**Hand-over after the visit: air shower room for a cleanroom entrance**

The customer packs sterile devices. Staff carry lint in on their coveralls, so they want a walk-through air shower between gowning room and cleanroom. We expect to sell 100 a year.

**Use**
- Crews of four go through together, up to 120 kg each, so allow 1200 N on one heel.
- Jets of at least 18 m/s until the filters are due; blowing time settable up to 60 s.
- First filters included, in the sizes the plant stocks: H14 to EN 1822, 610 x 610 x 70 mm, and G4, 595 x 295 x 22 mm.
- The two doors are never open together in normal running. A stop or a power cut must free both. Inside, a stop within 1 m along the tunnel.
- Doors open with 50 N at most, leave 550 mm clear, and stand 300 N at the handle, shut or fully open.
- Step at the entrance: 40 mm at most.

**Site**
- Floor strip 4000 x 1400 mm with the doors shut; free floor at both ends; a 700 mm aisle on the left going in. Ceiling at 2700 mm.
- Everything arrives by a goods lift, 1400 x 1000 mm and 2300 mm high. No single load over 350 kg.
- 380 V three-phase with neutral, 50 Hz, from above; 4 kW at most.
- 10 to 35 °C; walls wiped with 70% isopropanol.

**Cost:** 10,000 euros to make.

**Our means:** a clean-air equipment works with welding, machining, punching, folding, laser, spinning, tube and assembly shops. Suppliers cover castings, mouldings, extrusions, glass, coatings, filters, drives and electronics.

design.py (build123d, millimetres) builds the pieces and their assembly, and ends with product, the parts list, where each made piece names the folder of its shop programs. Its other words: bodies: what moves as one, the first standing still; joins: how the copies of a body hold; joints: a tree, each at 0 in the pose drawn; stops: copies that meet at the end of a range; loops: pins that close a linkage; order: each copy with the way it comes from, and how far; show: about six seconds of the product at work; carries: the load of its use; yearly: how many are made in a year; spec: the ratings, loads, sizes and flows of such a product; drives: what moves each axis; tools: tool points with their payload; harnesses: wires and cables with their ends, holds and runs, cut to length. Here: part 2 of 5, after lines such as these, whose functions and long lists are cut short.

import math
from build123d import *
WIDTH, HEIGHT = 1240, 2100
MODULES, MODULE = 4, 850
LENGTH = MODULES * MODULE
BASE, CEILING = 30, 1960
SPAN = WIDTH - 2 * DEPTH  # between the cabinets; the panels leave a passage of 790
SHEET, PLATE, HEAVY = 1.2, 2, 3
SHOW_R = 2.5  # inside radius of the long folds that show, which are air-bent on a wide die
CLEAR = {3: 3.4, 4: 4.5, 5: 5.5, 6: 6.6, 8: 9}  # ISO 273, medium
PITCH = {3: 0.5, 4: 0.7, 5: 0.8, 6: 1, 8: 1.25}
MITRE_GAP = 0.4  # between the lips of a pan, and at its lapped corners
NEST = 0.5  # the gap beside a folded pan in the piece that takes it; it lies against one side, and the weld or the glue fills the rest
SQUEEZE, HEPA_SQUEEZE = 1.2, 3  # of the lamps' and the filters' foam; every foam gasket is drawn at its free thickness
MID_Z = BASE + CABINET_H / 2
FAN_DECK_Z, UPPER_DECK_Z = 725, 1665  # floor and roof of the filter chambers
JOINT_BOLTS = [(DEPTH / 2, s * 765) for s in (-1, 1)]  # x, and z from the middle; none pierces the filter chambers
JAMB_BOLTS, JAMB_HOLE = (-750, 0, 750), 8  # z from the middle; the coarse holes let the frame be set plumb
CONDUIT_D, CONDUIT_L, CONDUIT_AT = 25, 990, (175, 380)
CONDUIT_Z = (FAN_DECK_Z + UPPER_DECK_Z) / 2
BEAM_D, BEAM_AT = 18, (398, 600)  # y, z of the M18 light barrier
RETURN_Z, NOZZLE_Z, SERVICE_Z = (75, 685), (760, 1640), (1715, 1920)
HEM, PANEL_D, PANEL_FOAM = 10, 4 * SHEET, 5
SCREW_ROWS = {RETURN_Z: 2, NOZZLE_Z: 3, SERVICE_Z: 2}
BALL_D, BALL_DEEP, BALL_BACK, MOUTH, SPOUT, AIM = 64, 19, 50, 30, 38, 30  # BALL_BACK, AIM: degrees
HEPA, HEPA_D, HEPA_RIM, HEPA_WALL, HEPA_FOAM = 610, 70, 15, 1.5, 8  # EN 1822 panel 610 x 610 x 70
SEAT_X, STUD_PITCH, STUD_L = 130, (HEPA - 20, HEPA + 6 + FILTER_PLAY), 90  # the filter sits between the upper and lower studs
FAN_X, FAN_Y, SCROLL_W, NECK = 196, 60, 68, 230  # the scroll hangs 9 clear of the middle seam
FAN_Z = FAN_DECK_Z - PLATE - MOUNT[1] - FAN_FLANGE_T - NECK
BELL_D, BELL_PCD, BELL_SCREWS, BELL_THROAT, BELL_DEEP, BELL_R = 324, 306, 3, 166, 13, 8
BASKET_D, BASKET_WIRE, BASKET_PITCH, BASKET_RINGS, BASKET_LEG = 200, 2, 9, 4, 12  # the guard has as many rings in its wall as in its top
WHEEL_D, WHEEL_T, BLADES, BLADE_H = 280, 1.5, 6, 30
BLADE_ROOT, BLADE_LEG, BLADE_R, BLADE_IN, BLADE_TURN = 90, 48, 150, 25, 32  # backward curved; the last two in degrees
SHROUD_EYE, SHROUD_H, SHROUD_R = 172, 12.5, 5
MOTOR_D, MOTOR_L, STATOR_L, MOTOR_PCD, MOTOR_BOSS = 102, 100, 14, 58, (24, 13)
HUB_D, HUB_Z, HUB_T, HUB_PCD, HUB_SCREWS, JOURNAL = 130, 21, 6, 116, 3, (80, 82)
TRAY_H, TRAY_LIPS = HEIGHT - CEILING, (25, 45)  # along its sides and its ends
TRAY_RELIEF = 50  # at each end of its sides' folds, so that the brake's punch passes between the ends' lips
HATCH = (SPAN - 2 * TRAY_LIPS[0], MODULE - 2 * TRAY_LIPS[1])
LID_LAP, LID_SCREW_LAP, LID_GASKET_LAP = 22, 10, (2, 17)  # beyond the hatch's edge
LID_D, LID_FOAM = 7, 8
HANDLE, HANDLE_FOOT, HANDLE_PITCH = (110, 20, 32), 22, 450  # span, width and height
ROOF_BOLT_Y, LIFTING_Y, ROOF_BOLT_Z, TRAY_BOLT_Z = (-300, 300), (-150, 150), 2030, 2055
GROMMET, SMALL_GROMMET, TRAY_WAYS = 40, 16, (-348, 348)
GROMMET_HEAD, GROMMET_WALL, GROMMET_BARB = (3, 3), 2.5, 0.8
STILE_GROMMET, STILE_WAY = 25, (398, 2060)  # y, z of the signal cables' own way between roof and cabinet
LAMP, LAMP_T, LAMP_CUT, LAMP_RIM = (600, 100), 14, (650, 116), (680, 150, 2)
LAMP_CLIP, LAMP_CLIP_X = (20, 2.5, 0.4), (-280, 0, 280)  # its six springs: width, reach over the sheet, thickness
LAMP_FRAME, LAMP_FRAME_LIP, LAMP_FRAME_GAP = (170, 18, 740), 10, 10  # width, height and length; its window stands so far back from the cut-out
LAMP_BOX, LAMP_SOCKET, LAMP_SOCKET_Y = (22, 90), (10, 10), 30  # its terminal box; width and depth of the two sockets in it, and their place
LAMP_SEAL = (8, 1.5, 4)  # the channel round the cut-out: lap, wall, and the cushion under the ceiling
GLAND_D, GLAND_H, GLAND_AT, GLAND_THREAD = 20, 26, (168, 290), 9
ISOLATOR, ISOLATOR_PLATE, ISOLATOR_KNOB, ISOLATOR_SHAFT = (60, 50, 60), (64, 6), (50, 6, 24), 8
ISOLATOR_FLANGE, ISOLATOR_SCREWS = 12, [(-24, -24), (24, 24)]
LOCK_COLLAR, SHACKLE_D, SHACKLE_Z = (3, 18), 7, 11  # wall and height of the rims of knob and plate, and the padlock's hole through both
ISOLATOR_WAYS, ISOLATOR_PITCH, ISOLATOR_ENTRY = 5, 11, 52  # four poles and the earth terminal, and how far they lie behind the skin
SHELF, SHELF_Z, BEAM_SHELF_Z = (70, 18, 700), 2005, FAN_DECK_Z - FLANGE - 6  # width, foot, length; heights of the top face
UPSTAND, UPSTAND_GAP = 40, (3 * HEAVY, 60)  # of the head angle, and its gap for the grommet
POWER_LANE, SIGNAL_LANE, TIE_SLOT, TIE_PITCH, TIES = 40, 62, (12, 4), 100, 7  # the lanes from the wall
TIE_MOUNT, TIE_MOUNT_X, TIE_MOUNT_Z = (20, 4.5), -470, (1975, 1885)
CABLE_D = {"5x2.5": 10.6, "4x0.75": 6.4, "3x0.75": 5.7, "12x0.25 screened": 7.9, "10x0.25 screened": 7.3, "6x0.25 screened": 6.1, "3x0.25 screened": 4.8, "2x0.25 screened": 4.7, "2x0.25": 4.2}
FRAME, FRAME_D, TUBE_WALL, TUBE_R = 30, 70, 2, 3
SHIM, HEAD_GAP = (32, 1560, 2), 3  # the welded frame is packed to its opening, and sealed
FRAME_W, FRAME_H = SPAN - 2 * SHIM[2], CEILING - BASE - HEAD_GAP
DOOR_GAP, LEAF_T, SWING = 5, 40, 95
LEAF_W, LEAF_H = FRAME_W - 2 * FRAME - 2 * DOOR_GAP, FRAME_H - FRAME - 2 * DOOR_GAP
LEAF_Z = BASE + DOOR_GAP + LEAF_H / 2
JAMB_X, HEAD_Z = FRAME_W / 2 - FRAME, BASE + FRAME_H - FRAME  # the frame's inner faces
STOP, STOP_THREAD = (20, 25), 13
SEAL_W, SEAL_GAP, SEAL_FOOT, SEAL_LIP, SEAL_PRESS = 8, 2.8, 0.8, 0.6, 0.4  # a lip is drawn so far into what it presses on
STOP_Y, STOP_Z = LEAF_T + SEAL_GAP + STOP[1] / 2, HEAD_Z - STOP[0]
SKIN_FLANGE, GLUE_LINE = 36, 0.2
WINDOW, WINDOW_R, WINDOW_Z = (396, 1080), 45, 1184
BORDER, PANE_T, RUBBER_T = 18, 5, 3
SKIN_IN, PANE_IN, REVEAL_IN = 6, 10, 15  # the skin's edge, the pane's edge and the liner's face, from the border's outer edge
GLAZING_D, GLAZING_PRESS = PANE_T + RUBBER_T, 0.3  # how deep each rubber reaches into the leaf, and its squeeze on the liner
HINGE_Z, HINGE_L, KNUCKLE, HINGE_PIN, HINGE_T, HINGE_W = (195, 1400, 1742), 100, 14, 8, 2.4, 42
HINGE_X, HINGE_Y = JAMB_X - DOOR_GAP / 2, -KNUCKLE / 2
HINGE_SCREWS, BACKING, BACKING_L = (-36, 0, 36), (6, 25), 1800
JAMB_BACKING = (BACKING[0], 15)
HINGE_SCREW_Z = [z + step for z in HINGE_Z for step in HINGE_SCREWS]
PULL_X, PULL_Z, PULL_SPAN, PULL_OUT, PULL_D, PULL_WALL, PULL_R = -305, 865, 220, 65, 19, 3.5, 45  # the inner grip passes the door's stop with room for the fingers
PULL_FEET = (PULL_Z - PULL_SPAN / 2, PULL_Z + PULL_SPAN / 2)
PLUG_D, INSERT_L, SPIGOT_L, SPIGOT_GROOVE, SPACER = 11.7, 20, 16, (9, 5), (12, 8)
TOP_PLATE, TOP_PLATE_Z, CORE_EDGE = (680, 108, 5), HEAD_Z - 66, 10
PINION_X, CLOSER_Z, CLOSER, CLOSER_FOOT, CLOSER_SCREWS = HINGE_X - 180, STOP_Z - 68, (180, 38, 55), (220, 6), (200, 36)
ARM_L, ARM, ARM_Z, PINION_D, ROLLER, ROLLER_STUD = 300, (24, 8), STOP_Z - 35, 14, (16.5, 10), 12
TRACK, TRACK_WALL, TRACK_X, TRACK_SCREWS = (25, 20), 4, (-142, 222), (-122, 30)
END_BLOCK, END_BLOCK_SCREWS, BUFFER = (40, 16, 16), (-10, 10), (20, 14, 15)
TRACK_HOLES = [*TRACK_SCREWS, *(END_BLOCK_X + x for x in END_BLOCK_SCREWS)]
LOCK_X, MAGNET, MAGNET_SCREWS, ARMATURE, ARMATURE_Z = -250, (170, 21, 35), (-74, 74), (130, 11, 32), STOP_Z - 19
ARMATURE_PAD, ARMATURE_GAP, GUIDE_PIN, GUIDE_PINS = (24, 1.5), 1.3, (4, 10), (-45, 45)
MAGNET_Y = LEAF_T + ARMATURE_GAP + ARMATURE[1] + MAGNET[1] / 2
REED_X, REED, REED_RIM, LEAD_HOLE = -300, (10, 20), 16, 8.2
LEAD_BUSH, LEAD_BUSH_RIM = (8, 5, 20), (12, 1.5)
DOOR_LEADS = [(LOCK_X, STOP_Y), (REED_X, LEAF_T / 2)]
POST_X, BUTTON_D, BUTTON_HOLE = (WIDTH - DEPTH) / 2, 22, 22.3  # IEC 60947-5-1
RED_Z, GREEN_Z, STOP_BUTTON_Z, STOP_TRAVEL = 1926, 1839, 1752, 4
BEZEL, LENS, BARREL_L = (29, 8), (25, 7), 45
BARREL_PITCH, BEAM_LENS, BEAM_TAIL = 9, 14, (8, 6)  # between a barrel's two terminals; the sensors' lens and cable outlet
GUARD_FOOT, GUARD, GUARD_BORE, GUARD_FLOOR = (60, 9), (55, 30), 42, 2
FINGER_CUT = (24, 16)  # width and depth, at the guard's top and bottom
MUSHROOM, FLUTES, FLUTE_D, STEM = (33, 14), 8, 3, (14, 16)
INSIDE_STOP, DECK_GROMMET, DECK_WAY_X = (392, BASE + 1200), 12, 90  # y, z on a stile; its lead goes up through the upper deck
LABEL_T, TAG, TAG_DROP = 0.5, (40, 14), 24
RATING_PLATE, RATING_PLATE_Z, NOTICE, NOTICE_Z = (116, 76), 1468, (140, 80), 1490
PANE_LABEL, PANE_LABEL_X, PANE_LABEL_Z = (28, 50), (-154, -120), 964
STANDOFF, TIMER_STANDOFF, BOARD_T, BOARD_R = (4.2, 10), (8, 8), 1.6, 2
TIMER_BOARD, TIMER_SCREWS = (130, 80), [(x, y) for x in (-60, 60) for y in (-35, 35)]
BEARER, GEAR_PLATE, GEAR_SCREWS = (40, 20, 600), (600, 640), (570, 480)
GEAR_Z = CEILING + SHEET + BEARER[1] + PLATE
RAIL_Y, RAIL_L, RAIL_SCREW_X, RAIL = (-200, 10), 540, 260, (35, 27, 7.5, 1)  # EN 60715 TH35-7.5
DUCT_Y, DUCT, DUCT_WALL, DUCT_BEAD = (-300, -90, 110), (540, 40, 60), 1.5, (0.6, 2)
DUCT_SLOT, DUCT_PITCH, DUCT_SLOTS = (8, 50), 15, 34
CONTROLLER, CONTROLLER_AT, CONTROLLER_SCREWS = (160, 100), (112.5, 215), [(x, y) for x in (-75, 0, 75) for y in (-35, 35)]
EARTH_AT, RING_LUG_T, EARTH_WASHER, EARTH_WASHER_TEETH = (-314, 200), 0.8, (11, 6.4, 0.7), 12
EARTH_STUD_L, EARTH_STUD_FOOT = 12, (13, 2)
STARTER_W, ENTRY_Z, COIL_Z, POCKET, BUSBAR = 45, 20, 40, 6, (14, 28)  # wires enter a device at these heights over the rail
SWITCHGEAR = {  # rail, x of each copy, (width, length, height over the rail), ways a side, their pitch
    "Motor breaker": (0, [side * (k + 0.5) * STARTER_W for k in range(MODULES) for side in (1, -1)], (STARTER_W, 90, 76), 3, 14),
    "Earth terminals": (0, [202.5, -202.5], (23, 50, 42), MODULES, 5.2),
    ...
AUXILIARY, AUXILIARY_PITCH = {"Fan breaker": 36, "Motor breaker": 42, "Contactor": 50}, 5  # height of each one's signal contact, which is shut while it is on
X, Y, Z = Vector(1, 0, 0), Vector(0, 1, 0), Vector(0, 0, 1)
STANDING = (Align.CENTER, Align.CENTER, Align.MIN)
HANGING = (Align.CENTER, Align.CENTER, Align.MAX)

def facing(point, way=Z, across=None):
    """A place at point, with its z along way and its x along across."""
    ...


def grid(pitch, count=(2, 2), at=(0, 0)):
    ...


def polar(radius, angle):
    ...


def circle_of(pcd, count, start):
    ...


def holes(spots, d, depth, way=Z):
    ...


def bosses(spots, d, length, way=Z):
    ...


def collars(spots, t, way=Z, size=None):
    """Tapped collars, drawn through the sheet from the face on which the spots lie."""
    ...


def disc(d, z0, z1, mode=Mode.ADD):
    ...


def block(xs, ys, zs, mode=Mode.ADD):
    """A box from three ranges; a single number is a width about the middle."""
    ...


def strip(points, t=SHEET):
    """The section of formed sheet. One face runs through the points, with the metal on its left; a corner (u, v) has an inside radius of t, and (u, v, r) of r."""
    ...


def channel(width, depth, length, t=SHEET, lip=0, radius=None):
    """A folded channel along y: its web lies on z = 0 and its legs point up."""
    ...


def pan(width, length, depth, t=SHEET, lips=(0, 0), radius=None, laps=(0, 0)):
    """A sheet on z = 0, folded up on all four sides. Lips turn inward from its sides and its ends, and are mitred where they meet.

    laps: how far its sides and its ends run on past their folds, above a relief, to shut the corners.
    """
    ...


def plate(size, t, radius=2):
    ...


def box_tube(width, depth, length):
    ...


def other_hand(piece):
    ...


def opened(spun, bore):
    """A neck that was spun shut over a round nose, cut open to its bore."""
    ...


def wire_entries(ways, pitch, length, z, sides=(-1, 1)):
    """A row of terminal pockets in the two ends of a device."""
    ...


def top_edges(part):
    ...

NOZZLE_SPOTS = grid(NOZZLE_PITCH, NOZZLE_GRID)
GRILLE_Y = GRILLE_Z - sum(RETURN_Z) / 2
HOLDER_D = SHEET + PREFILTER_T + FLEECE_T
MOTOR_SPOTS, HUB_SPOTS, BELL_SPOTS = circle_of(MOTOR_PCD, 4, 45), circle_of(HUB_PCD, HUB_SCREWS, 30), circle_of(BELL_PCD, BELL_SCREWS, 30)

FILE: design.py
def make_fan_guard():
    """A wire basket over the inlet, under the bell's screws: the fan lies open whenever the prefilter is changed."""
    radius, height = BASKET_D / 2, BASKET_RINGS * BASKET_PITCH
    steps = [k * BASKET_PITCH for k in range(1, BASKET_RINGS + 1)]
    boss = radius - height - BASKET_PITCH
    leg = strip([(boss - BASKET_LEG, height), (radius, height), (radius, 0), (BELL_D / 2, 0)], WHEEL_T)
    with BuildPart() as part:
        with BuildSketch(Plane.XZ):
            with Locations(*[(radius, step - BASKET_WIRE) for step in steps], *[(radius - step, height) for step in steps]):
                Rectangle(BASKET_WIRE, BASKET_WIRE)
        revolve()
        disc(2 * boss, height - WHEEL_T, height)
        for x, y in BELL_SPOTS:
            extrude(Plane((0, 0, 0), x_dir=(x, y, 0), z_dir=(y, -x, 0)) * leg, BASKET_LEG / 2, both=True)
        holes(BELL_SPOTS, CLEAR[4], WHEEL_T)
    return part.part


def make_impeller_disc():
    with BuildPart() as part:
        disc(WHEEL_D, 0, PLATE)
        disc(MOTOR_D + 0.3, 0, PLATE, Mode.SUBTRACT)
        holes(HUB_SPOTS, CLEAR[5], PLATE)
    return part.part


def make_impeller_blade():
    """From its leading edge, along x."""
    tip = polar(BLADE_LEG, -BLADE_TURN)
    with BuildPart() as part:
        extrude(strip([(0, 0), (BLADE_LEG, 0, BLADE_R), (BLADE_LEG + tip[0], tip[1])], WHEEL_T), BLADE_H, dir=Z)
    return part.part


def spun_shroud():
    with BuildPart() as part:
        revolve(Plane.XZ * strip([(0, SHROUD_H), (SHROUD_EYE / 2, SHROUD_H, 2 * WHEEL_T), (SHROUD_EYE / 2, 0, SHROUD_R), (WHEEL_D / 2, 0)], WHEEL_T))
    return part.part


def make_impeller_shroud():
    return opened(spun_shroud(), SHROUD_EYE)


def make_motor_stator():
    """The cable leaves sideways from the boss behind the scroll."""
    with BuildPart() as part:
        disc(MOTOR_D, 0, STATOR_L)
        disc(MOTOR_BOSS[0], -MOTOR_BOSS[1], 0)
        disc(JOURNAL[0], STATOR_L, JOURNAL[1])
        holes(MOTOR_SPOTS, 5, STATOR_L - 2)
    return part.part


def make_motor_rotor():
    with BuildPart() as part:
        disc(MOTOR_D, HUB_Z, MOTOR_L)
        fillet(top_edges(part), 12)
        disc(HUB_D, HUB_Z - HUB_T, HUB_Z)
        disc(JOURNAL[0] + 0.1, HUB_Z - HUB_T, JOURNAL[1], Mode.SUBTRACT)
        holes([(*spot, HUB_Z) for spot in HUB_SPOTS], 5, HUB_T, -Z)
    return part.part


# ---------------------------------------------------------------- roof
LAMP_BOX_X = (LAMP[0] + LAMP_BOX[0]) / 2


def hatch(lap):
    return [side + 2 * lap for side in HATCH]


LID_SCREWS = grid(hatch(LID_SCREW_LAP))
GEAR_LID_SCREWS = grid(hatch(LID_SCREW_LAP), (2, 1)) + grid(hatch(LID_SCREW_LAP), (1, 2))  # the switchgear's lid has these as well


def tray(joined_ends):
    """Its four lips make one flat seat for the lid's gasket."""
    height = ROOF_BOLT_Z - CEILING
    with BuildPart() as part:
        # The lips' butt seams, the corners under them and the reliefs are welded shut and dressed, but drawn as cut
        add(pan(SPAN, MODULE, TRAY_H - 2 * SHEET, laps=(0, 2 * SHEET)))
        add(channel(SPAN, TRAY_H, HATCH[1] - 2 * MITRE_GAP, lip=TRAY_LIPS[0]))
        for turn in (0, 180):
            extrude(Plane.YZ.rotated((0, 0, turn)) * strip([(MODULE / 2, height), (MODULE / 2, TRAY_H), (HATCH[1] / 2, TRAY_H)]), SPAN / 2, both=True)
        with Locations(*grid((SPAN, MODULE))):
            Box(4 * SHEET, 2 * TRAY_RELIEF, 3 * SHEET, align=STANDING, mode=Mode.SUBTRACT)
        block(*LAMP_CUT, (0, SHEET), Mode.SUBTRACT)
        collars([(*spot, TRAY_H) for spot in LID_SCREWS], SHEET, -Z)
        for side in (-1, 1):
            holes([(side * SPAN / 2, y, height) for y in ROOF_BOLT_Y + LIFTING_Y], CLEAR[6], SHEET, X * -side)
            holes([(side * SPAN / 2, 0, height)], GROMMET, SHEET, X * -side)
        for end in joined_ends:
            holes([(x, end * MODULE / 2, height) for x in TRAY_WAYS], GROMMET, SHEET, Y * -end)
            holes([(0, end * MODULE / 2, TRAY_BOLT_Z - CEILING)], CLEAR[8], SHEET, Y * -end)
    return part.part


def make_roof_tray():
    return tray((-1, 1))


def door_tray():
    """Its blank end is the header over the door."""
    with BuildPart() as part:
        add(tray((1,)))
        holes([(x, y - MODULE / 2) for x, y in DOOR_LEADS], SMALL_GROMMET, SHEET)
        holes([(-SPAN / 2, -STILE_WAY[0], STILE_WAY[1] - CEILING)], STILE_GROMMET, SHEET, X)
    return part.part


def make_entry_roof_tray():
    with BuildPart() as part:
        add(door_tray())
        holes([(-SPAN / 2, STILE_WAY[0], STILE_WAY[1] - CEILING)], STILE_GROMMET, SPAN, X)
        holes([EARTH_AT], 6, SHEET)
        collars([(*spot, TRAY_H) for spot in GEAR_LID_SCREWS], SHEET, -Z)
    return part.part


def make_exit_roof_tray():
    return other_hand(door_tray())


def make_roof_lid():
    """Its top is z = 0. Its edges turn down round the gasket: they throw off drips, land on the tray's lips, and so set the squeeze."""
    with BuildPart() as part:
        add(pan(*hatch(LID_LAP), LID_D))
        holes(LID_SCREWS, CLEAR[5], SHEET)
    return part.part


def make_gear_lid():
    with BuildPart() as part:
        add(make_roof_lid())
        holes(GEAR_LID_SCREWS, CLEAR[5], SHEET)
    return part.part


def lid_gasket(screws):
    """It hugs each screw, and so seals the screw's hole."""
    with BuildPart() as part:
        block(*hatch(LID_GASKET_LAP[1]), (0, LID_FOAM))
        block(*hatch(LID_GASKET_LAP[0]), (0, LID_FOAM), Mode.SUBTRACT)
        holes(screws, 4, LID_FOAM)
    return part.part


def make_lid_handle():
    """A strap along x, with its feet on z = 0."""
    span, width, height = HANDLE
    half = [(span / 2, height - PLATE), (span / 2, 0), (span / 2 + HANDLE_FOOT, 0)]
    with BuildPart() as part:
        extrude(Plane.XZ * strip([(side * u, v) for side in (-1, 1) for u, v in half[::side]], PLATE), width / 2, both=True)
    return part.part


def make_lamp_frame():
    """Lies on the ceiling round the lamp's cut-out, almost from wall to wall. Its two ribs keep the cut-out's edges straight within 0.1."""
    with BuildPart() as part:
        add(channel(*LAMP_FRAME, lip=LAMP_FRAME_LIP), rotation=(0, 0, 90))
        block(*(side + 2 * LAMP_FRAME_GAP for side in LAMP_CUT), (0, SHEET), Mode.SUBTRACT)
    return part.part


def make_lamp_seal():
    """A sponge channel on the cut-out's edge, with the ceiling's face on z = 0. It seals under the lamp's rim, and keeps the cables off the sheet; its upper lip is cut away for the lamp's springs."""
    lap, wall, cushion = LAMP_SEAL
    with BuildPart() as part:
        block(*(side + 2 * lap for side in LAMP_CUT), (-cushion, SHEET + wall))
        block(*(side - 2 * wall for side in LAMP_CUT), (-cushion, SHEET + wall), Mode.SUBTRACT)
        with BuildSketch():
            Rectangle(*(side + 2 * lap for side in LAMP_CUT))
            Rectangle(*LAMP_CUT, mode=Mode.SUBTRACT)
        extrude(amount=SHEET, mode=Mode.SUBTRACT)
        with Locations(*[(x, 0) for x in LAMP_CLIP_X]):
            Box(LAMP_CLIP[0] + lap, LAMP_CUT[1] + 2 * lap, SHEET + wall, align=STANDING, mode=Mode.SUBTRACT)
    return part.part


def make_ceiling_lamp():
    """Pushed up into the ceiling, where its springs draw the rim onto the seal. To be changed it is pulled down on its cables' loops, and unplugged."""
    (width, reach, t), cushion = LAMP_CLIP, LAMP_SEAL[2]
    edge, rim = LAMP_CUT[1] / 2, SQUEEZE - SHEET - cushion
    spring = strip([(edge - reach / 2, -reach / 4), (edge + reach, reach / 2), (LAMP[1] / 2 - t, LAMP_T - t)], t)
    with BuildPart() as part:
        block(*LAMP, (rim, LAMP_T))
        with Locations((0, 0, rim - LAMP_RIM[2])):
            add(plate(LAMP_RIM[:2], LAMP_RIM[2]))
        block((LAMP[0] / 2, LAMP[0] / 2 + LAMP_BOX[0]), LAMP_BOX[1], (rim, LAMP_T))
        for side in (-1, 1):
            for x in LAMP_CLIP_X:
                extrude(Plane((x, 0, 0), x_dir=Y * side, z_dir=X * side) * spring, width / 2, both=True)
            with Locations((LAMP_BOX_X, side * LAMP_SOCKET_Y, LAMP_T)):
                Box(LAMP_SOCKET[0], *LAMP_SOCKET, align=HANGING, mode=Mode.SUBTRACT)
    return part.part


def tie_slots(t):
    """Ties pass through the slots on either side of a lane."""
    with BuildSketch() as slots:
        with Locations(*grid((SIGNAL_LANE - POWER_LANE, TIE_PITCH), (2, TIES), (POWER_LANE, 0))):
            SlotOverall(*TIE_SLOT, rotation=90)
    extrude(slots.sketch, -t, mode=Mode.SUBTRACT)


def make_cable_shelf():
    """x from the wall that its foot is spot welded to, with its top on z = 0."""
    width, foot, length = SHELF
    with BuildPart() as part:
        extrude(Plane.XZ * strip([(width, 0), (0, 0), (0, -foot)]), length / 2, both=True)
        tie_slots(SHEET)
    return part.part


def make_head_angle():
    """Behind the inner wall's head: the cabinet's cable shelf. Its outer collars take the roof's bolts. The inner ones stay free for M6 swivel eyes: four of them, on a spreader, lift a module of up to 300 kg."""
    width, _, length = SHELF
    with BuildPart() as part:
        extrude(Plane.XZ * strip([(0, UPSTAND), (0, -HEAVY), (width, -HEAVY)], HEAVY), length / 2, both=True)
        block((0, UPSTAND_GAP[0]), UPSTAND_GAP[1], (-HEAVY, UPSTAND), Mode.SUBTRACT)
        tie_slots(HEAVY)
        collars([(0, y, ROOF_BOLT_Z - SHELF_Z) for y in ROOF_BOLT_Y + LIFTING_Y], HEAVY, X)
    return part.part


def make_tie_mount():
    """The tie passes under its bridge, along x."""
    size, height = TIE_MOUNT
    with BuildPart() as part:
        add(plate((size, size), height / 3))
        block(5, 10, (0, height))
        block(5, 6, (height / 3, height - 1.2), Mode.SUBTRACT)
    return part.part


def grommet(hole, wall, bore=None):
    """Its head lies on z = 0. The cone is pushed through the sheet, and springs out behind it."""
    rim, height = GROMMET_HEAD
    with BuildPart() as part:
        disc(hole + 2 * rim, 0, height)
        chamfer(top_edges(part), 1)
        disc(hole, -wall, 0)
        with Locations((0, 0, -wall)):
            Cone(hole / 2 - GROMMET_BARB, hole / 2 + GROMMET_BARB, height, align=HANGING)
        Hole((bore or hole - 2 * GROMMET_WALL) / 2)
    return part.part


def make_supply_gland():
    with BuildPart() as part:
        disc(24, 0, GLAND_H)
        fillet(top_edges(part), 5)
        add(nut(GLAND_D, 24, 5))
        disc(GLAND_D, -GLAND_THREAD, 0)
        disc(CABLE_D["5x2.5"], -GLAND_THREAD, GLAND_H, Mode.SUBTRACT)
        disc(GLAND_D - 5, -GLAND_THREAD, GLAND_H / 2, Mode.SUBTRACT)
    return part.part


def make_isolator():
    """Two screws through front plate and skin hold it, and take the switching torque; the line's terminals face the gland, the load's the other way."""
    width, length, height = ISOLATOR
    with BuildPart() as part:
        block(width, length, (-SHEET - height, -SHEET))
        block(width, width, (-SHEET - ISOLATOR_FLANGE, -SHEET))
        holes([(*spot, -SHEET) for spot in ISOLATOR_SCREWS], 4, ISOLATOR_FLANGE - 1, -Z)
        disc(BUTTON_D, -SHEET, ISOLATOR_PLATE[1])
        disc(ISOLATOR_SHAFT + 0.1, -height / 2, ISOLATOR_PLATE[1], Mode.SUBTRACT)
        holes([(*spot, -SHEET - height) for spot in grid((ISOLATOR_PITCH, length - 14), (ISOLATOR_WAYS, 2))], 7, POCKET / 2)
        wire_entries(ISOLATOR_WAYS, ISOLATOR_PITCH, length, -ISOLATOR_ENTRY)
    return part.part


def make_isolator_plate():
    """Its collar stands round the knob, with a hole for a padlock above and below."""
    (size, t), (wall, height), bore = ISOLATOR_PLATE, LOCK_COLLAR, ISOLATOR_KNOB[0] + 1
    with BuildPart() as part:
        disc(bore + 2 * wall, t, t + height)
        disc(bore, t, t + height, Mode.SUBTRACT)
        holes([(-size / 2, 0, t + SHACKLE_Z)], SHACKLE_D, size, X)
        add(plate((size, size), t, 5))
        holes([(0, 0)], BUTTON_D, t)
        holes(ISOLATOR_SCREWS, CLEAR[4], t)
    return part.part


def make_isolator_knob():
    """A bar in a dish. The holes in its rim meet the collar's only when it is off, and then take a shackle of 6."""
    (d, floor, height), (wall, rim) = ISOLATOR_KNOB, LOCK_COLLAR
    with BuildPart() as part:
        disc(d, 0, rim)
        disc(d - 2 * wall, floor, rim, Mode.SUBTRACT)
        holes([(0, -d / 2, SHACKLE_Z)], SHACKLE_D, d, Y)
        block(d - 4, 10, (0, height))
        fillet(top_edges(part), 3)
        disc(ISOLATOR_SHAFT, -ISOLATOR[2] / 2, 0)
    return part.part


# ---------------------------------------------------------------- door frame
def make_lock_jamb():
    """Stands on z = 0, with the doorway toward -x."""
    with BuildPart() as part:
        add(box_tube(FRAME, FRAME_D, FRAME_H))
        split(bisect_by=Plane((FRAME / 2, 0, FRAME_H), z_dir=X - Z))
        holes([(FRAME / 2, 0, MID_Z + z - BASE) for z in JAMB_BOLTS], CLEAR[6], TUBE_WALL, -X)
    return part.part


def make_entry_hinge_jamb():
    with BuildPart() as part:
        add(make_lock_jamb())
        holes([(-FRAME / 2, (LEAF_T - FRAME_D) / 2, z - BASE) for z in HINGE_SCREW_Z], CLEAR[6], TUBE_WALL, X)
    return part.part


def make_exit_hinge_jamb():
    return other_hand(make_entry_hinge_jamb())


def backing_bar(section, heights):
    """Plug welded inside a jamb, whose own wall is too thin to tap."""
    with BuildPart() as part:
        block(*section, (0, BACKING_L))
        holes([(-section[0] / 2, 0, z - BASE) for z in heights], 5, section[0], X)
    return part.part


def make_hinge_strip():
    return backing_bar(BACKING, HINGE_SCREW_Z)


def make_jamb_strip():
    return backing_bar(JAMB_BACKING, [MID_Z + z for z in JAMB_BOLTS])


def make_jamb_shim():
    """Between jamb and cabinet. It is cut in 1, 2 and 3 mm, and the fitter takes the one that fills the gap."""
    with BuildPart() as part:
        add(plate(SHIM[:2], SHIM[2]))
        holes([(0, y) for y in JAMB_BOLTS], JAMB_HOLE, SHIM[2])
    return part.part


def make_entry_head():
    """Along x, about its middle."""
    leads = [(x, y - FRAME_D / 2) for x, y in DOOR_LEADS]
    with BuildPart() as part:
        with Locations(facing((-FRAME_W / 2, 0, 0), X)):
            add(box_tube(FRAME_D, FRAME, FRAME_W))
        for side in (-1, 1):
            split(bisect_by=Plane((side * FRAME_W / 2, 0, FRAME / 2), z_dir=Z - X * side))
        holes([(*lead, FRAME / 2) for lead in leads], SMALL_GROMMET + 5, TUBE_WALL, -Z)
        for lead, d in zip(leads, (LEAD_HOLE, REED[0] + 0.2)):
            holes([(*lead, -FRAME / 2)], d, TUBE_WALL)
    return part.part


def make_exit_head():
    return other_hand(make_entry_head())


def make_side_stop():
    return box_tube(*STOP, HEAD_Z - BASE)


HEAD_STOP_SPOTS = [(x, 0) for x in TRACK_HOLES] + [(LOCK_X + x, MAGNET_Y - STOP_Y) for x in MAGNET_SCREWS]


def make_entry_head_stop():
    """Along x, with its underside on z = 0. It is solid bar, as it carries the magnet and the closer's track."""
    with BuildPart() as part:
        block(2 * (JAMB_X - STOP[0]), STOP[1], (0, STOP[0]))
        holes(HEAD_STOP_SPOTS, 5 - PITCH[5], STOP[0])
        holes(HEAD_STOP_SPOTS, 5, STOP_THREAD)
        holes([(LOCK_X, 0)], LEAD_HOLE, STOP[0])
    return part.part


def make_exit_head_stop():
    return other_hand(make_entry_head_stop())


def seal_section(gap):
    """A V with its foot on v = 0, and its lip bent to the gap."""
    tip = -gap - SEAL_PRESS
    return (0, 0), (0, -SEAL_FOOT), (0.75 * SEAL_W, -SEAL_FOOT), (0, tip + SEAL_LIP), (0, tip), (SEAL_W, -SEAL_FOOT), (SEAL_W, 0)


def make_door_seal():
    """Up both stops and along the head, with its foot on y = 0. Its lip folds under 6 N a metre, so the closer's 18 N m bring the armature home to the magnet."""
    x, z = JAMB_X - STOP[0] + TUBE_R, STOP_Z + TUBE_R - BASE
    with BuildPart() as part:
        with BuildLine(Plane.XZ):
            Polyline((x, 0), (x, z), (-x, z), (-x, 0))
        with BuildSketch():
            with Locations((x, 0)):
                Polygon(*seal_section(SEAL_GAP), align=None)
        sweep(transition=Transition.RIGHT)
    return part.part


# ---------------------------------------------------------------- door leaf: x and z about its middle, y inward from its outer face
CLOSER_SPOTS = grid(CLOSER_SCREWS, at=(PINION_X, CLOSER_Z))
TOP_PLATE_SPOTS = [*CLOSER_SPOTS, (LOCK_X, ARMATURE_Z)]
GUIDE_SPOTS = [(LOCK_X + x, ARMATURE_Z) for x in GUIDE_PINS]
WINDOW_PLACE = facing((0, 0, WINDOW_Z - LEAF_Z), Y)


def window(inset, t):
    return plate((WINDOW[0] - 2 * inset, WINDOW[1] - 2 * inset), t, WINDOW_R - inset)


def leaf_cuts():
    """What goes through both skins."""
    with Locations(WINDOW_PLACE):
        add(window(SKIN_IN, LEAF_T), mode=Mode.SUBTRACT)
    holes([(PULL_X, 0, z - LEAF_Z) for z in PULL_FEET], CLEAR[6], LEAF_T, Y)
    holes([(LEAF_W / 2, LEAF_T / 2, z - LEAF_Z) for z in HINGE_SCREW_Z], CLEAR[6], 2 * SHEET, -X)
    holes([(REED_X, LEAF_T / 2, LEAF_H / 2)], REED[0] + 0.2, 2 * SHEET + NEST, -Z)


def make_entry_outer_skin():
    with BuildPart() as part:
        with Locations(facing((0, 0, 0), Y)):
            add(pan(LEAF_W, LEAF_H, SKIN_FLANGE, radius=SHOW_R, laps=(SHOW_R + SHEET, SHOW_R - MITRE_GAP)))
        leaf_cuts()
    return part.part


def make_exit_outer_skin():
    return other_hand(make_entry_outer_skin())


def make_entry_inner_skin():
    """Nests in the outer skin: against it on the hinges' side, with a glue line on the other three."""
    with BuildPart() as part:
        with Locations(facing((NEST, LEAF_T, 0), -Y)):
            add(pan(LEAF_W - 2 * (SHEET + NEST), LEAF_H - 2 * (SHEET + NEST), SKIN_FLANGE, radius=SHOW_R))
        leaf_cuts()
        holes([(x, LEAF_T, z - LEAF_Z) for x, z in TOP_PLATE_SPOTS + GUIDE_SPOTS], CLEAR[5], SHEET, -Y)
    return part.part


def make_exit_inner_skin():
    return other_hand(make_entry_inner_skin())


def make_door_core():
    """About the leaf's middle plane. It holds the window liner, and a rebate in each face leaves room for a glazing rubber."""
    with BuildPart() as part:
        # The honeycomb's cells are left solid
        block(LEAF_W - 2 * CORE_EDGE, LEAF_T - 2 * SHEET, (CORE_EDGE - LEAF_H / 2, TOP_PLATE_Z - TOP_PLATE[1] / 2 - CORE_EDGE - LEAF_Z))
        with Locations(Pos(Y=-LEAF_T / 2) * WINDOW_PLACE):
            add(window(REVEAL_IN - PLATE - GLUE_LINE, LEAF_T), mode=Mode.SUBTRACT)
        with Locations(*[Pos(Y=y) * WINDOW_PLACE for y in (-LEAF_T / 2, LEAF_T / 2 - GLAZING_D)]):
            add(window(-RUBBER_T, GLAZING_D), mode=Mode.SUBTRACT)
        holes([(PULL_X, -LEAF_T / 2, z - LEAF_Z) for z in PULL_FEET], SPACER[0] + 0.2, LEAF_T, Y)
    return part.part


def make_hinge_plate():
    with BuildPart() as part:
        block(BACKING[1], HINGE_L, (0, BACKING[0]))
        holes([(0, y) for y in HINGE_SCREWS], 5, BACKING[0])
    return part.part


def make_closer_plate():
    """Backs the closer and the armature inside the leaf."""
    width, height, t = TOP_PLATE
    with BuildPart() as part:
        block(width, t, height)
        fillet(part.edges().filter_by(Axis.Y), t)
        for spots, d in ((TOP_PLATE_SPOTS, 5), (GUIDE_SPOTS, CLEAR[5])):
            holes([(x, -t / 2, z - TOP_PLATE_Z) for x, z in spots], d, t, Y)
    return part.part


def make_window_liner():
    """The spacer between the panes, which backs their edges against a push: one strip, whose ends meet at a short side's middle."""
    x, y, radius = WINDOW[0] / 2 - REVEAL_IN, WINDOW[1] / 2 - REVEAL_IN, WINDOW_R - REVEAL_IN
    with BuildPart() as part:
        extrude(strip([(MITRE_GAP / 2, y), (x, y, radius), (x, -y, radius), (-x, -y, radius), (-x, y, radius), (-MITRE_GAP / 2, y)], PLATE), LEAF_T / 2 - GLAZING_D + GLAZING_PRESS, both=True)
    return part.part


def make_pane():
    """Smaller than the skin's opening, so that it goes in and comes out from its own face of the finished leaf."""
    return window(PANE_IN, PANE_T)


def make_glazing_rubber():
    """The window's black border: an H section, with one groove on the skin's edge and the other round the pane; z = 0 is the leaf's face.

    Its locking tongue is rolled shut once the pane is in, and pulled open to change it.
    """
    with BuildPart() as part:
        # The tongue is drawn as one with the face
        with Locations((0, 0, -RUBBER_T)):
            add(window(0, RUBBER_T + GLAZING_D))
            add(window(BORDER, RUBBER_T + GLAZING_D), mode=Mode.SUBTRACT)
        fillet(part.edges().group_by(Axis.Z)[0], 2.5)
        add(window(0, SHEET), mode=Mode.SUBTRACT)
        add(window(SKIN_IN, SHEET))
        add(make_pane(), mode=Mode.SUBTRACT)
    return part.part


def make_door_sweep():
    """Its lip wipes the floor, and so follows the gap under the leaf."""
    with BuildPart() as part:
        with BuildSketch(Plane.YZ):
            Polygon(*seal_section(DOOR_GAP), align=(Align.CENTER, Align.MAX))
        extrude(amount=LEAF_W / 2 - 2 * SHEET, both=True)
    return part.part


def hinge_leaf(side):
    """One leaf of a five-knuckle butt hinge, with its axis along y: the frame's (side 1) or the door's (side -1)."""
    step = HINGE_L / 5
    starts = [(0, (k - 2.5) * step, 0) for k in range(5)]
    own, other = (starts[::2], starts[1::2])[::side]
    with BuildPart() as part:
        block((side * (DOOR_GAP / 2 - HINGE_T), side * DOOR_GAP / 2), HINGE_L, (0, HINGE_W))
        bosses(own, KNUCKLE, step, Y)
        holes([(0, y - 0.05, 0) for _, y, _ in other], KNUCKLE + 0.6, step + 0.1, Y)
        holes(starts[:1], HINGE_PIN + (0.1 if side < 0 else 0), HINGE_L, Y)
        with Locations(*[facing((side * (DOOR_GAP / 2 - HINGE_T), y, LEAF_T / 2 - HINGE_Y), X * -side) for y in HINGE_SCREWS]):
            Cone(5 / 2, 1.12 * 5, 0.62 * 5, align=HANGING, mode=Mode.SUBTRACT)  # for ISO 10642 M5
    return part.part


def make_hinge_pin():
    with BuildPart() as part:
        disc(KNUCKLE, 0, 2)
        chamfer(top_edges(part), 1)
        disc(HINGE_PIN, -HINGE_L, 0)
    return part.part


def make_outer_pull():
    """A tubular D along x, standing on z = 0."""
    x = PULL_SPAN / 2
    with BuildPart() as part:
        with BuildLine(Plane.XZ):
            FilletPolyline((-x, 0), (-x, PULL_OUT), (x, PULL_OUT), (x, 0), radius=PULL_R)
        with BuildSketch():
            with Locations((-x, 0)):
                Circle(PULL_D / 2)
                Circle(PULL_D / 2 - PULL_WALL, mode=Mode.SUBTRACT)
        sweep()
    return part.part


def make_inner_pull():
    """Slips over the spigots, and is held by set screws from below."""
    with BuildPart() as part:
        add(make_outer_pull())
        holes([(s * PULL_SPAN / 2, 0, SPIGOT_L / 2) for s in (-1, 1)], 4, PULL_D, -X)
    return part.part


def make_pull_insert():
    """The chamfer at its foot takes the weld."""
    with BuildPart() as part:
        disc(PLUG_D, 0, INSERT_L)
        chamfer(part.edges().filter_by(GeomType.CIRCLE), 1)
        disc(6, 0, INSERT_L, Mode.SUBTRACT)
    return part.part


def make_pull_spigot():
    groove = ((SPIGOT_L - SPIGOT_GROOVE[1]) / 2, (SPIGOT_L + SPIGOT_GROOVE[1]) / 2)
    with BuildPart() as part:
        disc(PLUG_D, groove[1], SPIGOT_L)
        chamfer(top_edges(part), 1)
        disc(SPIGOT_GROOVE[0], *groove)
        disc(PLUG_D, 0, groove[0])
        disc(CLEAR[6], 0, SPIGOT_L, Mode.SUBTRACT)
    return part.part


def make_pull_spacer():
    """Keeps the through bolt from crushing the leaf."""
    with BuildPart() as part:
        Cylinder(SPACER[0] / 2, LEAF_T - 2 * SHEET)
        Hole(SPACER[1] / 2)
    return part.part


# ---------------------------------------------------------------- closer and lock
def make_closer_body():
    """About its pinion, with x away from the door."""
    back = LEAF_T - STOP_Y
    with BuildPart() as part:
        block((back, back + CLOSER[1]), CLOSER[0], CLOSER[2])
        fillet(part.edges().group_by(Axis.X)[-1].filter_by(Axis.Y), 8)
        block((back, back + CLOSER_FOOT[1]), CLOSER_FOOT[0], CLOSER[2])
        holes([(back, *spot) for spot in grid(CLOSER_SCREWS)], CLEAR[5], CLOSER_FOOT[1], X)
        bosses([(5, CLOSER[0] / 2, z) for z in (-10, 0, 10)], 7, 2, Y)  # valves for closing speed, latching speed and back-check
        disc(PINION_D + 0.1, -CLOSER[2] / 4, CLOSER[2] / 2, Mode.SUBTRACT)
    return part.part


def make_closer_arm():
    """Pinion, arm and roller; the arm points along -x."""
    arm_z, roller_z = ARM_Z - CLOSER_Z, STOP_Z - TRACK[1] + 1 - CLOSER_Z
    with BuildPart() as part:
        with BuildSketch(Plane.XY.offset(arm_z)):
            with Locations((-ARM_L / 2, 0)):
                SlotCenterToCenter(ARM_L, ARM[0])
        extrude(amount=ARM[1])
        disc(PINION_D, -CLOSER[2] / 4, arm_z)
        bosses([(-ARM_L, 0, arm_z)], ROLLER_STUD, roller_z - arm_z)
        bosses([(-ARM_L, 0, roller_z)], *ROLLER)
    return part.part


def make_closer_track():
    with BuildPart() as part:
        block(TRACK_X, TRACK[0], (-TRACK[1], 0))
        block(TRACK_X, TRACK[0] - 2 * TRACK_WALL, (-TRACK[1], -TRACK_WALL), Mode.SUBTRACT)
        holes([(x, 0) for x in TRACK_HOLES], CLEAR[5], TRACK_WALL, -Z)
    return part.part


def make_end_block():
    """Backs the buffer."""
    with BuildPart() as part:
        Box(*END_BLOCK, align=HANGING)
        holes([(x, 0) for x in END_BLOCK_SCREWS], CLEAR[5], END_BLOCK[2], -Z)
    return part.part


def make_door_buffer():
    """The closer's roller meets it when the door is wide open; it takes what the back-check has left of the swing."""
    with BuildPart() as part:
        Box(*BUFFER, align=HANGING)
        fillet(part.edges().filter_by(Axis.X), 3)
    return part.part


def make_lock_magnet():
    with BuildPart() as part:
        Box(*MAGNET, align=HANGING)
        holes([(x, 0) for x in MAGNET_SCREWS], CLEAR[5], MAGNET[2], -Z)
    return part.part


def make_armature():
    """Floats on its rubber washer, under a screw set with threadlocker; its two guide pins keep it level."""
    with BuildPart() as part:
        add(plate((ARMATURE[0], ARMATURE[2]), ARMATURE[1]))
        bosses([(x, 0) for x in GUIDE_PINS], *GUIDE_PIN, -Z)
        with Locations((0, 0, ARMATURE[1])):
            CounterSinkHole(CLEAR[5] / 2, 2.24 * 5 / 2, counter_sink_angle=90)
    return part.part


def ring(d, bore, length):
    with BuildPart() as part:
        disc(d, 0, length)
        disc(bore, 0, length, Mode.SUBTRACT)
    return part.part


def make_lead_bush():
    """Lines the lock lead's hole through the head and its stop."""
    d, bore, length = LEAD_BUSH
    with BuildPart() as part:
        disc(d, -length, 0)
        disc(LEAD_BUSH_RIM[0], 0, LEAD_BUSH_RIM[1])
        Hole(bore / 2)
    return part.part


def make_reed_capsule():
    with BuildPart() as part:
        disc(REED[0], -REED[1], 0)
        disc(REED_RIM, 0, 1)
    return part.part

# ---------------------------------------------------------------- controls: z out of the face that carries them
def barrel():
    """The back of a lamp or a switch: two wires enter its end, and their screws lie in its side."""
    spots = grid((BARREL_PITCH, 0), (2, 1))
    disc(BUTTON_D, -BARREL_L, 0)
    holes([(*spot, -BARREL_L) for spot in spots], 3, POCKET)
    holes([(x, BUTTON_D / 2, POCKET - 2 - BARREL_L) for x, _ in spots], 5, POCKET, -Y)


def make_lamp_body():
    with BuildPart() as part:
        disc(BEZEL[0], 0, BEZEL[1])
        chamfer(top_edges(part), 1)
        barrel()
    return part.part


def make_lamp_lens():
    with BuildPart() as part:
        disc(LENS[0], 0, LENS[1])
        fillet(top_edges(part), 4)
    return part.part


def make_stop_guard():
    """The mushroom stands proud of it through its whole stroke; finger and thumb reach it through the two cuts, to pull it out again."""
    width, depth = FINGER_CUT
    with BuildPart() as part:
        disc(GUARD[0], 0, GUARD[1])
        disc(GUARD_BORE, GUARD_FLOOR, GUARD[1], Mode.SUBTRACT)
        fillet(top_edges(part), 2)
        disc(GUARD_FOOT[0], 0, GUARD_FOOT[1])
        disc(GUARD_BORE, GUARD_FLOOR, GUARD_FOOT[1], Mode.SUBTRACT)
        disc(BUTTON_HOLE, 0, GUARD_FLOOR, Mode.SUBTRACT)
        with BuildSketch(Plane.XZ):
            with Locations((0, GUARD[1])):
                SlotOverall(2 * depth, width, rotation=90)
        extrude(amount=GUARD[0], both=True, mode=Mode.SUBTRACT)
    return part.part


def make_stop_switch():
    with BuildPart() as part:
        disc(BEZEL[0], 0, STEM[1])
        barrel()
        disc(STEM[0] + 0.1, -STOP_TRAVEL - 1, STEM[1], Mode.SUBTRACT)
    return part.part


def make_stop_button():
    with BuildPart() as part:
        disc(MUSHROOM[0], STEM[1] + STOP_TRAVEL, STEM[1] + STOP_TRAVEL + MUSHROOM[1])
        fillet(top_edges(part), 4)
        holes([(*spot, STEM[1] + STOP_TRAVEL) for spot in circle_of(MUSHROOM[0] + 1, FLUTES, 180 / FLUTES)], FLUTE_D, MUSHROOM[1])
        disc(STEM[0], 0, STEM[1] + STOP_TRAVEL)
    return part.part


def make_beam_sensor():
    with BuildPart() as part:
        disc(BEAM_D + 6, 0, 3)
        chamfer(top_edges(part), 1)
        disc(BEAM_LENS, 2, 3, Mode.SUBTRACT)
        disc(BEAM_D, -BARREL_L, 0)
        disc(BEAM_TAIL[0], -BARREL_L - BEAM_TAIL[1], -BARREL_L)
    return part.part


def make_lamp_tag():
    return plate(TAG, LABEL_T)


def make_rating_plate():
    return plate(RATING_PLATE, LABEL_T)


def make_notice_plate():
    return plate(NOTICE, LABEL_T)


def make_pane_label():
    return plate(PANE_LABEL, LABEL_T)


def board(size, screws):
    with BuildPart() as part:
        add(plate(size, BOARD_T, BOARD_R))
        holes(screws, 3.2, BOARD_T)
    return part.part


def make_timer_board():
    return board(TIMER_BOARD, TIMER_SCREWS)


def make_controller_board():
    return board(CONTROLLER, CONTROLLER_SCREWS)


# ---------------------------------------------------------------- switchgear
GEAR_SPOTS = grid(GEAR_SCREWS)
RAIL_SPOTS, DUCT_SPOTS = ([(s * RAIL_SCREW_X, y) for y in ys for s in (-1, 1)] for ys in (RAIL_Y, DUCT_Y))
CONTROLLER_SPOTS = [(CONTROLLER_AT[0] + x, CONTROLLER_AT[1] + y) for x, y in CONTROLLER_SCREWS]
DUCT_SLOT_X = [x for x, _ in grid((DUCT_PITCH, 0), (DUCT_SLOTS, 1))]


def make_gear_bearer():
    """Carries the gear plate over the ceiling lamp."""
    with BuildPart() as part:
        add(channel(*BEARER, PLATE))
        collars(grid((0, GEAR_SCREWS[0]), (1, 2)), PLATE)
    return part.part


def make_gear_plate():
    with BuildPart() as part:
        block(*GEAR_PLATE, (0, PLATE))
        holes(GEAR_SPOTS, CLEAR[5], PLATE)
        collars([(*spot, PLATE) for spot in RAIL_SPOTS + DUCT_SPOTS], PLATE, -Z)
        holes(CONTROLLER_SPOTS, STANDOFF[0], PLATE)
    return part.part


def make_din_rail():
    brim, crown, height, t = RAIL
    with BuildPart() as part:
        block(RAIL_L, crown, (0, height))
        block(RAIL_L, brim, (height - t, height))
        block(RAIL_L, crown - 2 * t, (t, height), Mode.SUBTRACT)
        holes([(-RAIL_SCREW_X, 0), (RAIL_SCREW_X, 0)], CLEAR[4], t)
    return part.part


def make_wire_duct():
    length, width, height = DUCT
    with BuildPart() as part:
        block(length, width, (0, height))
        block(length, width + 2 * DUCT_BEAD[0], (height - DUCT_BEAD[1], height))
        block(length, width - 2 * DUCT_WALL, (DUCT_WALL, height), Mode.SUBTRACT)
        with Locations(*[(x, 0, height) for x in DUCT_SLOT_X]):
            Box(DUCT_SLOT[0], 2 * width, DUCT_SLOT[1], align=HANGING, mode=Mode.SUBTRACT)
        holes([(-RAIL_SCREW_X, 0), (RAIL_SCREW_X, 0)], CLEAR[4], DUCT_WALL)
    return part.part


def make_duct_cover():
    """Lies on the duct's fingers (z = 0), and snaps under their beads."""
    (length, width, _), (barb, bead) = DUCT, DUCT_BEAD
    with BuildPart() as part:
        block(length, width + 2 * (barb + DUCT_WALL), (-2 * bead, DUCT_WALL))
        block(length, width + 2 * barb, (-bead, 0), Mode.SUBTRACT)
        block(length, width, (-2 * bead, -bead), Mode.SUBTRACT)
        chamfer(part.edges().filter_by(Axis.X).group_by(Axis.Z)[0], barb)
    return part.part


def rail_device(name):
    """Stands on the rail's brim (z = 0) and hooks under it. Wires enter its two ends, and their screws lie in its shoulders."""
    (width, length, height), ways, pitch = SWITCHGEAR[name][2:]
    shoulder = round(0.7 * height)
    with BuildPart() as part:
        block(width, length, (-3, shoulder))
        block(width, length - 30, (shoulder, height))
        block(width, RAIL[0], (-RAIL[3], 0), Mode.SUBTRACT)
        block(width, RAIL[0] - 1, (-3, -RAIL[3]), Mode.SUBTRACT)
        holes([(*spot, shoulder) for spot in grid((pitch, length - 14), (ways, 2))], min(7, pitch - 1.2), POCKET - 1, -Z)
        wire_entries(ways, pitch, length, ENTRY_Z)
        if name == "Contactor":
            wire_entries(2, pitch, length, COIL_Z, [1])
        if name in AUXILIARY:
            wire_entries(2, AUXILIARY_PITCH, length, AUXILIARY[name])
        if name == "Motor breaker":
            bosses([(-width / 4, -length / 5, height)], 10, 2)  # the dial for its current
        if "breaker" in name:
            block(width - 6, 8, (height, height + 8))
    return part.part


def make_busbar():
    """Lies against the motor breakers' ends (y = 0), with a pin in each terminal. The contactor's wires enter its back."""
    _, xs, _, ways, pitch = SWITCHGEAR["Motor breaker"]
    with BuildPart() as part:
        block(len(xs) * STARTER_W, (0, BUSBAR[0]), BUSBAR[1])
        bosses([spot for x in xs for spot in grid((pitch, 0), (ways, 1), (x, 0))], 6, POCKET, -Y)
        holes(grid((pitch, 0), (ways, 1), (SWITCHGEAR["Contactor"][1][0], BUSBAR[0])), 6, POCKET, -Y)
    return part.part


# ---------------------------------------------------------------- standard parts
def hexagon(across_flats, z0, z1, mode=Mode.ADD):
    with BuildSketch(Plane.XY.offset(z0)) as outline:
        RegularPolygon(across_flats / 2, 6, major_radius=False)
    extrude(outline.sketch, z1 - z0, mode=mode)


def nut(d, across_flats, height):
    with BuildPart() as part:
        hexagon(across_flats, 0, height)
        disc(d, 0, height, Mode.SUBTRACT)
    return part.part


def make_clamp_nut():
    """ISO 7040 M6: the collar holds the nylon ring."""
    with BuildPart() as part:
        add(nut(6, 10, 5.2))
        with Locations((0, 0, 5.2)):
            Cone(4.7, 4, 1.8, align=STANDING)
        Hole(3)
    return part.part


def flanged_hexagon(d):
    across_flats, height, flange, rim = {5: (8, 5.4, 11.8, 1), 6: (10, 6.6, 14.2, 1.1), 8: (13, 8, 18, 1.2)}[d]  # DIN 6921 and 6923
    disc(flange, 0, rim)
    hexagon(across_flats, rim, height)


def flange_bolt(d, length):
    with BuildPart() as part:
        flanged_hexagon(d)
        disc(d, -length, 0)
    return part.part


def flange_nut(d):
    with BuildPart() as part:
        flanged_hexagon(d)
        Hole(d / 2)
    return part.part


def make_earth_washer():
    d, bore, t = EARTH_WASHER
    with BuildPart() as part:
        with BuildSketch():
            Circle(d / 2)
            Circle(bore / 2, mode=Mode.SUBTRACT)
            with PolarLocations(d / 2, EARTH_WASHER_TEETH):
                Rectangle((d - bore) / 2, t, mode=Mode.SUBTRACT)
        extrude(amount=t)
    return part.part


def button_screw(d, length):
    key = {4: 2.5, 5: 3}[d]
    with BuildPart() as part:
        disc(1.9 * d, 0, 0.55 * d)
        chamfer(top_edges(part), 0.4 * d)
        disc(d, -length, 0)
        hexagon(key, 0.2 * d, 0.55 * d, Mode.SUBTRACT)
    return part.part


def cap_screw(d, length):
    head, key = {5: (8.5, 4), 6: (10, 5)}[d]
    with BuildPart() as part:
        disc(head, 0, d)
        disc(d, -length, 0)
        hexagon(key, d / 2, d, Mode.SUBTRACT)
    return part.part


def countersunk_screw(d, length):
    with BuildPart() as part:
        Cone(d / 2, 1.12 * d, 0.62 * d, align=HANGING)
        disc(d, -length, 0)
        hexagon(0.6 * d, -0.4 * d, 0, Mode.SUBTRACT)
    return part.part


def pan_screw(d, length, head, height):
    with BuildPart() as part:
        disc(head, 0, height)
        chamfer(top_edges(part), 0.4 * height)
        disc(d, -length, 0)
        block(d, d / 4, (height / 2, height), Mode.SUBTRACT)
        block(d / 4, d, (height / 2, height), Mode.SUBTRACT)
    return part.part


def set_screw(d, length):
    with BuildPart() as part:
        disc(d, -length, 0)
        hexagon(d / 2, -length / 2, 0, Mode.SUBTRACT)
    return part.part


def weld_stud(d, length, foot):
    with BuildPart() as part:
        disc(foot[0], 0, foot[1])
        disc(d, 0, length)
    return part.part


def cord_ring(bore, cord):
    with BuildPart() as part:
        Torus((bore + cord) / 2, cord / 2)
    return part.part


# ---------------------------------------------------------------- places
def within(frames, *places):
    """Each of the places in each of the frames."""
    return [frame * place for frame in frames for place in places]


def lifted(spots, z, way=Z):
    return [facing((*spot, z), way) for spot in spots]


def at_door(door, point, way=Z, across=None):
    """A place in the entry doorway (door 0), or its mirror image in the exit (door 1)."""
    turned = lambda v: Vector(v.X, -v.Y if door else v.Y, v.Z)
    across = across or (Y if abs(way.X) > 0.5 else X)
    return facing(turned(Vector(point)) + Y * (LENGTH * door), turned(way), turned(across))


def at_doors(points, way=Z, across=None):
    return [at_door(door, point, way, across) for door in DOORS for point in points]


def copies(piece, places):
    return [place * piece for place in places]


DOORS = {0: "Entry", 1: "Exit"}
OVER = Rot(180, 0, 0)
BAYS = [Pos(0, (k + 0.5) * MODULE, 0) for k in range(MODULES)]
CABINETS = within(BAYS, Pos(SPAN / 2, 0, 0), Rot(0, 0, 180) * Pos(SPAN / 2, 0, 0))  # right, left, right, ... from the entry
TIMER_CABINET, BEAM_CABINETS, STOP_CABINETS = 1, (0, 1), (1, 5)  # a stop at the first and the last joint is within half a metre of each module's middle
SHELL_PLACES = within(CABINETS, Pos(Z=MID_Z), Pos(Z=MID_Z) * OVER)
SHELL_KINDS = ["Right beam shell", "End shell", "Entry control shell", "Left beam shell", *["Joint shell"] * 4 * (MODULES - 2), "End shell", "Joint shell", "Joint shell", "Exit control shell"]
SHELL_KINDS[2 * STOP_CABINETS[1] + 1] = "Stop shell"
CAPS = within(CABINETS, Pos(Z=HEIGHT) * OVER)
JOINED = CABINETS[0:-2:2] + CABINETS[3::2]  # those with a neighbour toward their own +y
JOINTS = within(JOINED, *[facing((x, MODULE / 2, MID_Z + z), -Y) for x, z in JOINT_BOLTS]) + within(BAYS[:-1], facing((0, MODULE / 2, TRAY_BOLT_Z), -Y))
UPPER_DECKS = within(CABINETS, Pos(Z=UPPER_DECK_Z))
DECK_WAYS = [UPPER_DECKS[k] * Pos(DECK_WAY_X, -INSIDE_STOP[0], SHEET) for k in STOP_CABINETS]
CONDUIT_ENDS = within(CABINETS, *[facing((*CONDUIT_AT, CONDUIT_Z + s * CONDUIT_L / 2), Z * s) for s in (1, -1)])
TWIN_BUSHES = 2 * len(BEAM_CABINETS)
BEAM = [CABINETS[k] * facing((0, s * BEAM_AT[0], BEAM_AT[1]), -X) for k, s in ((0, 1), (1, -1))]
PANELS = {zs: within(CABINETS, facing((-PANEL_D, 0, sum(zs) / 2), X)) for zs in SCREW_ROWS}
TIMER = PANELS[SERVICE_Z][TIMER_CABINET]
NOZZLES = within(PANELS[NOZZLE_Z], *[facing(spot, -Z, -X) for spot in NOZZLE_SPOTS])
BALLS = within(NOZZLES, Pos(Z=-BALL_DEEP))
HOLDERS = within(PANELS[RETURN_Z], facing((0, GRILLE_Y, SHEET + HOLDER_D), -Z, -X))
SEATS = within(CABINETS, facing((SEAT_X + PLATE, 0, sum(NOZZLE_Z) / 2), -X, -Y))
HEPAS = within(SEATS, Pos(Z=PLATE + HEPA_FOAM - HEPA_SQUEEZE))
FANS = within(CABINETS, facing((FAN_X, FAN_Y, FAN_Z), -X, -Y))
TRAYS = within(BAYS, Pos(Z=CEILING))
LIDS = within(BAYS, Pos(Z=HEIGHT + LID_D) * OVER)
LID_GASKETS = within(LIDS, Pos(Z=(SHEET + LID_D - LID_FOAM) / 2))
GEAR, BODY_EARTH = BAYS[0] * Pos(Z=GEAR_Z), TRAYS[0] * Pos(*EARTH_AT, SHEET + EARTH_STUD_FOOT[1])
GLAND = CAPS[TIMER_CABINET] * Pos(*GLAND_AT) * OVER
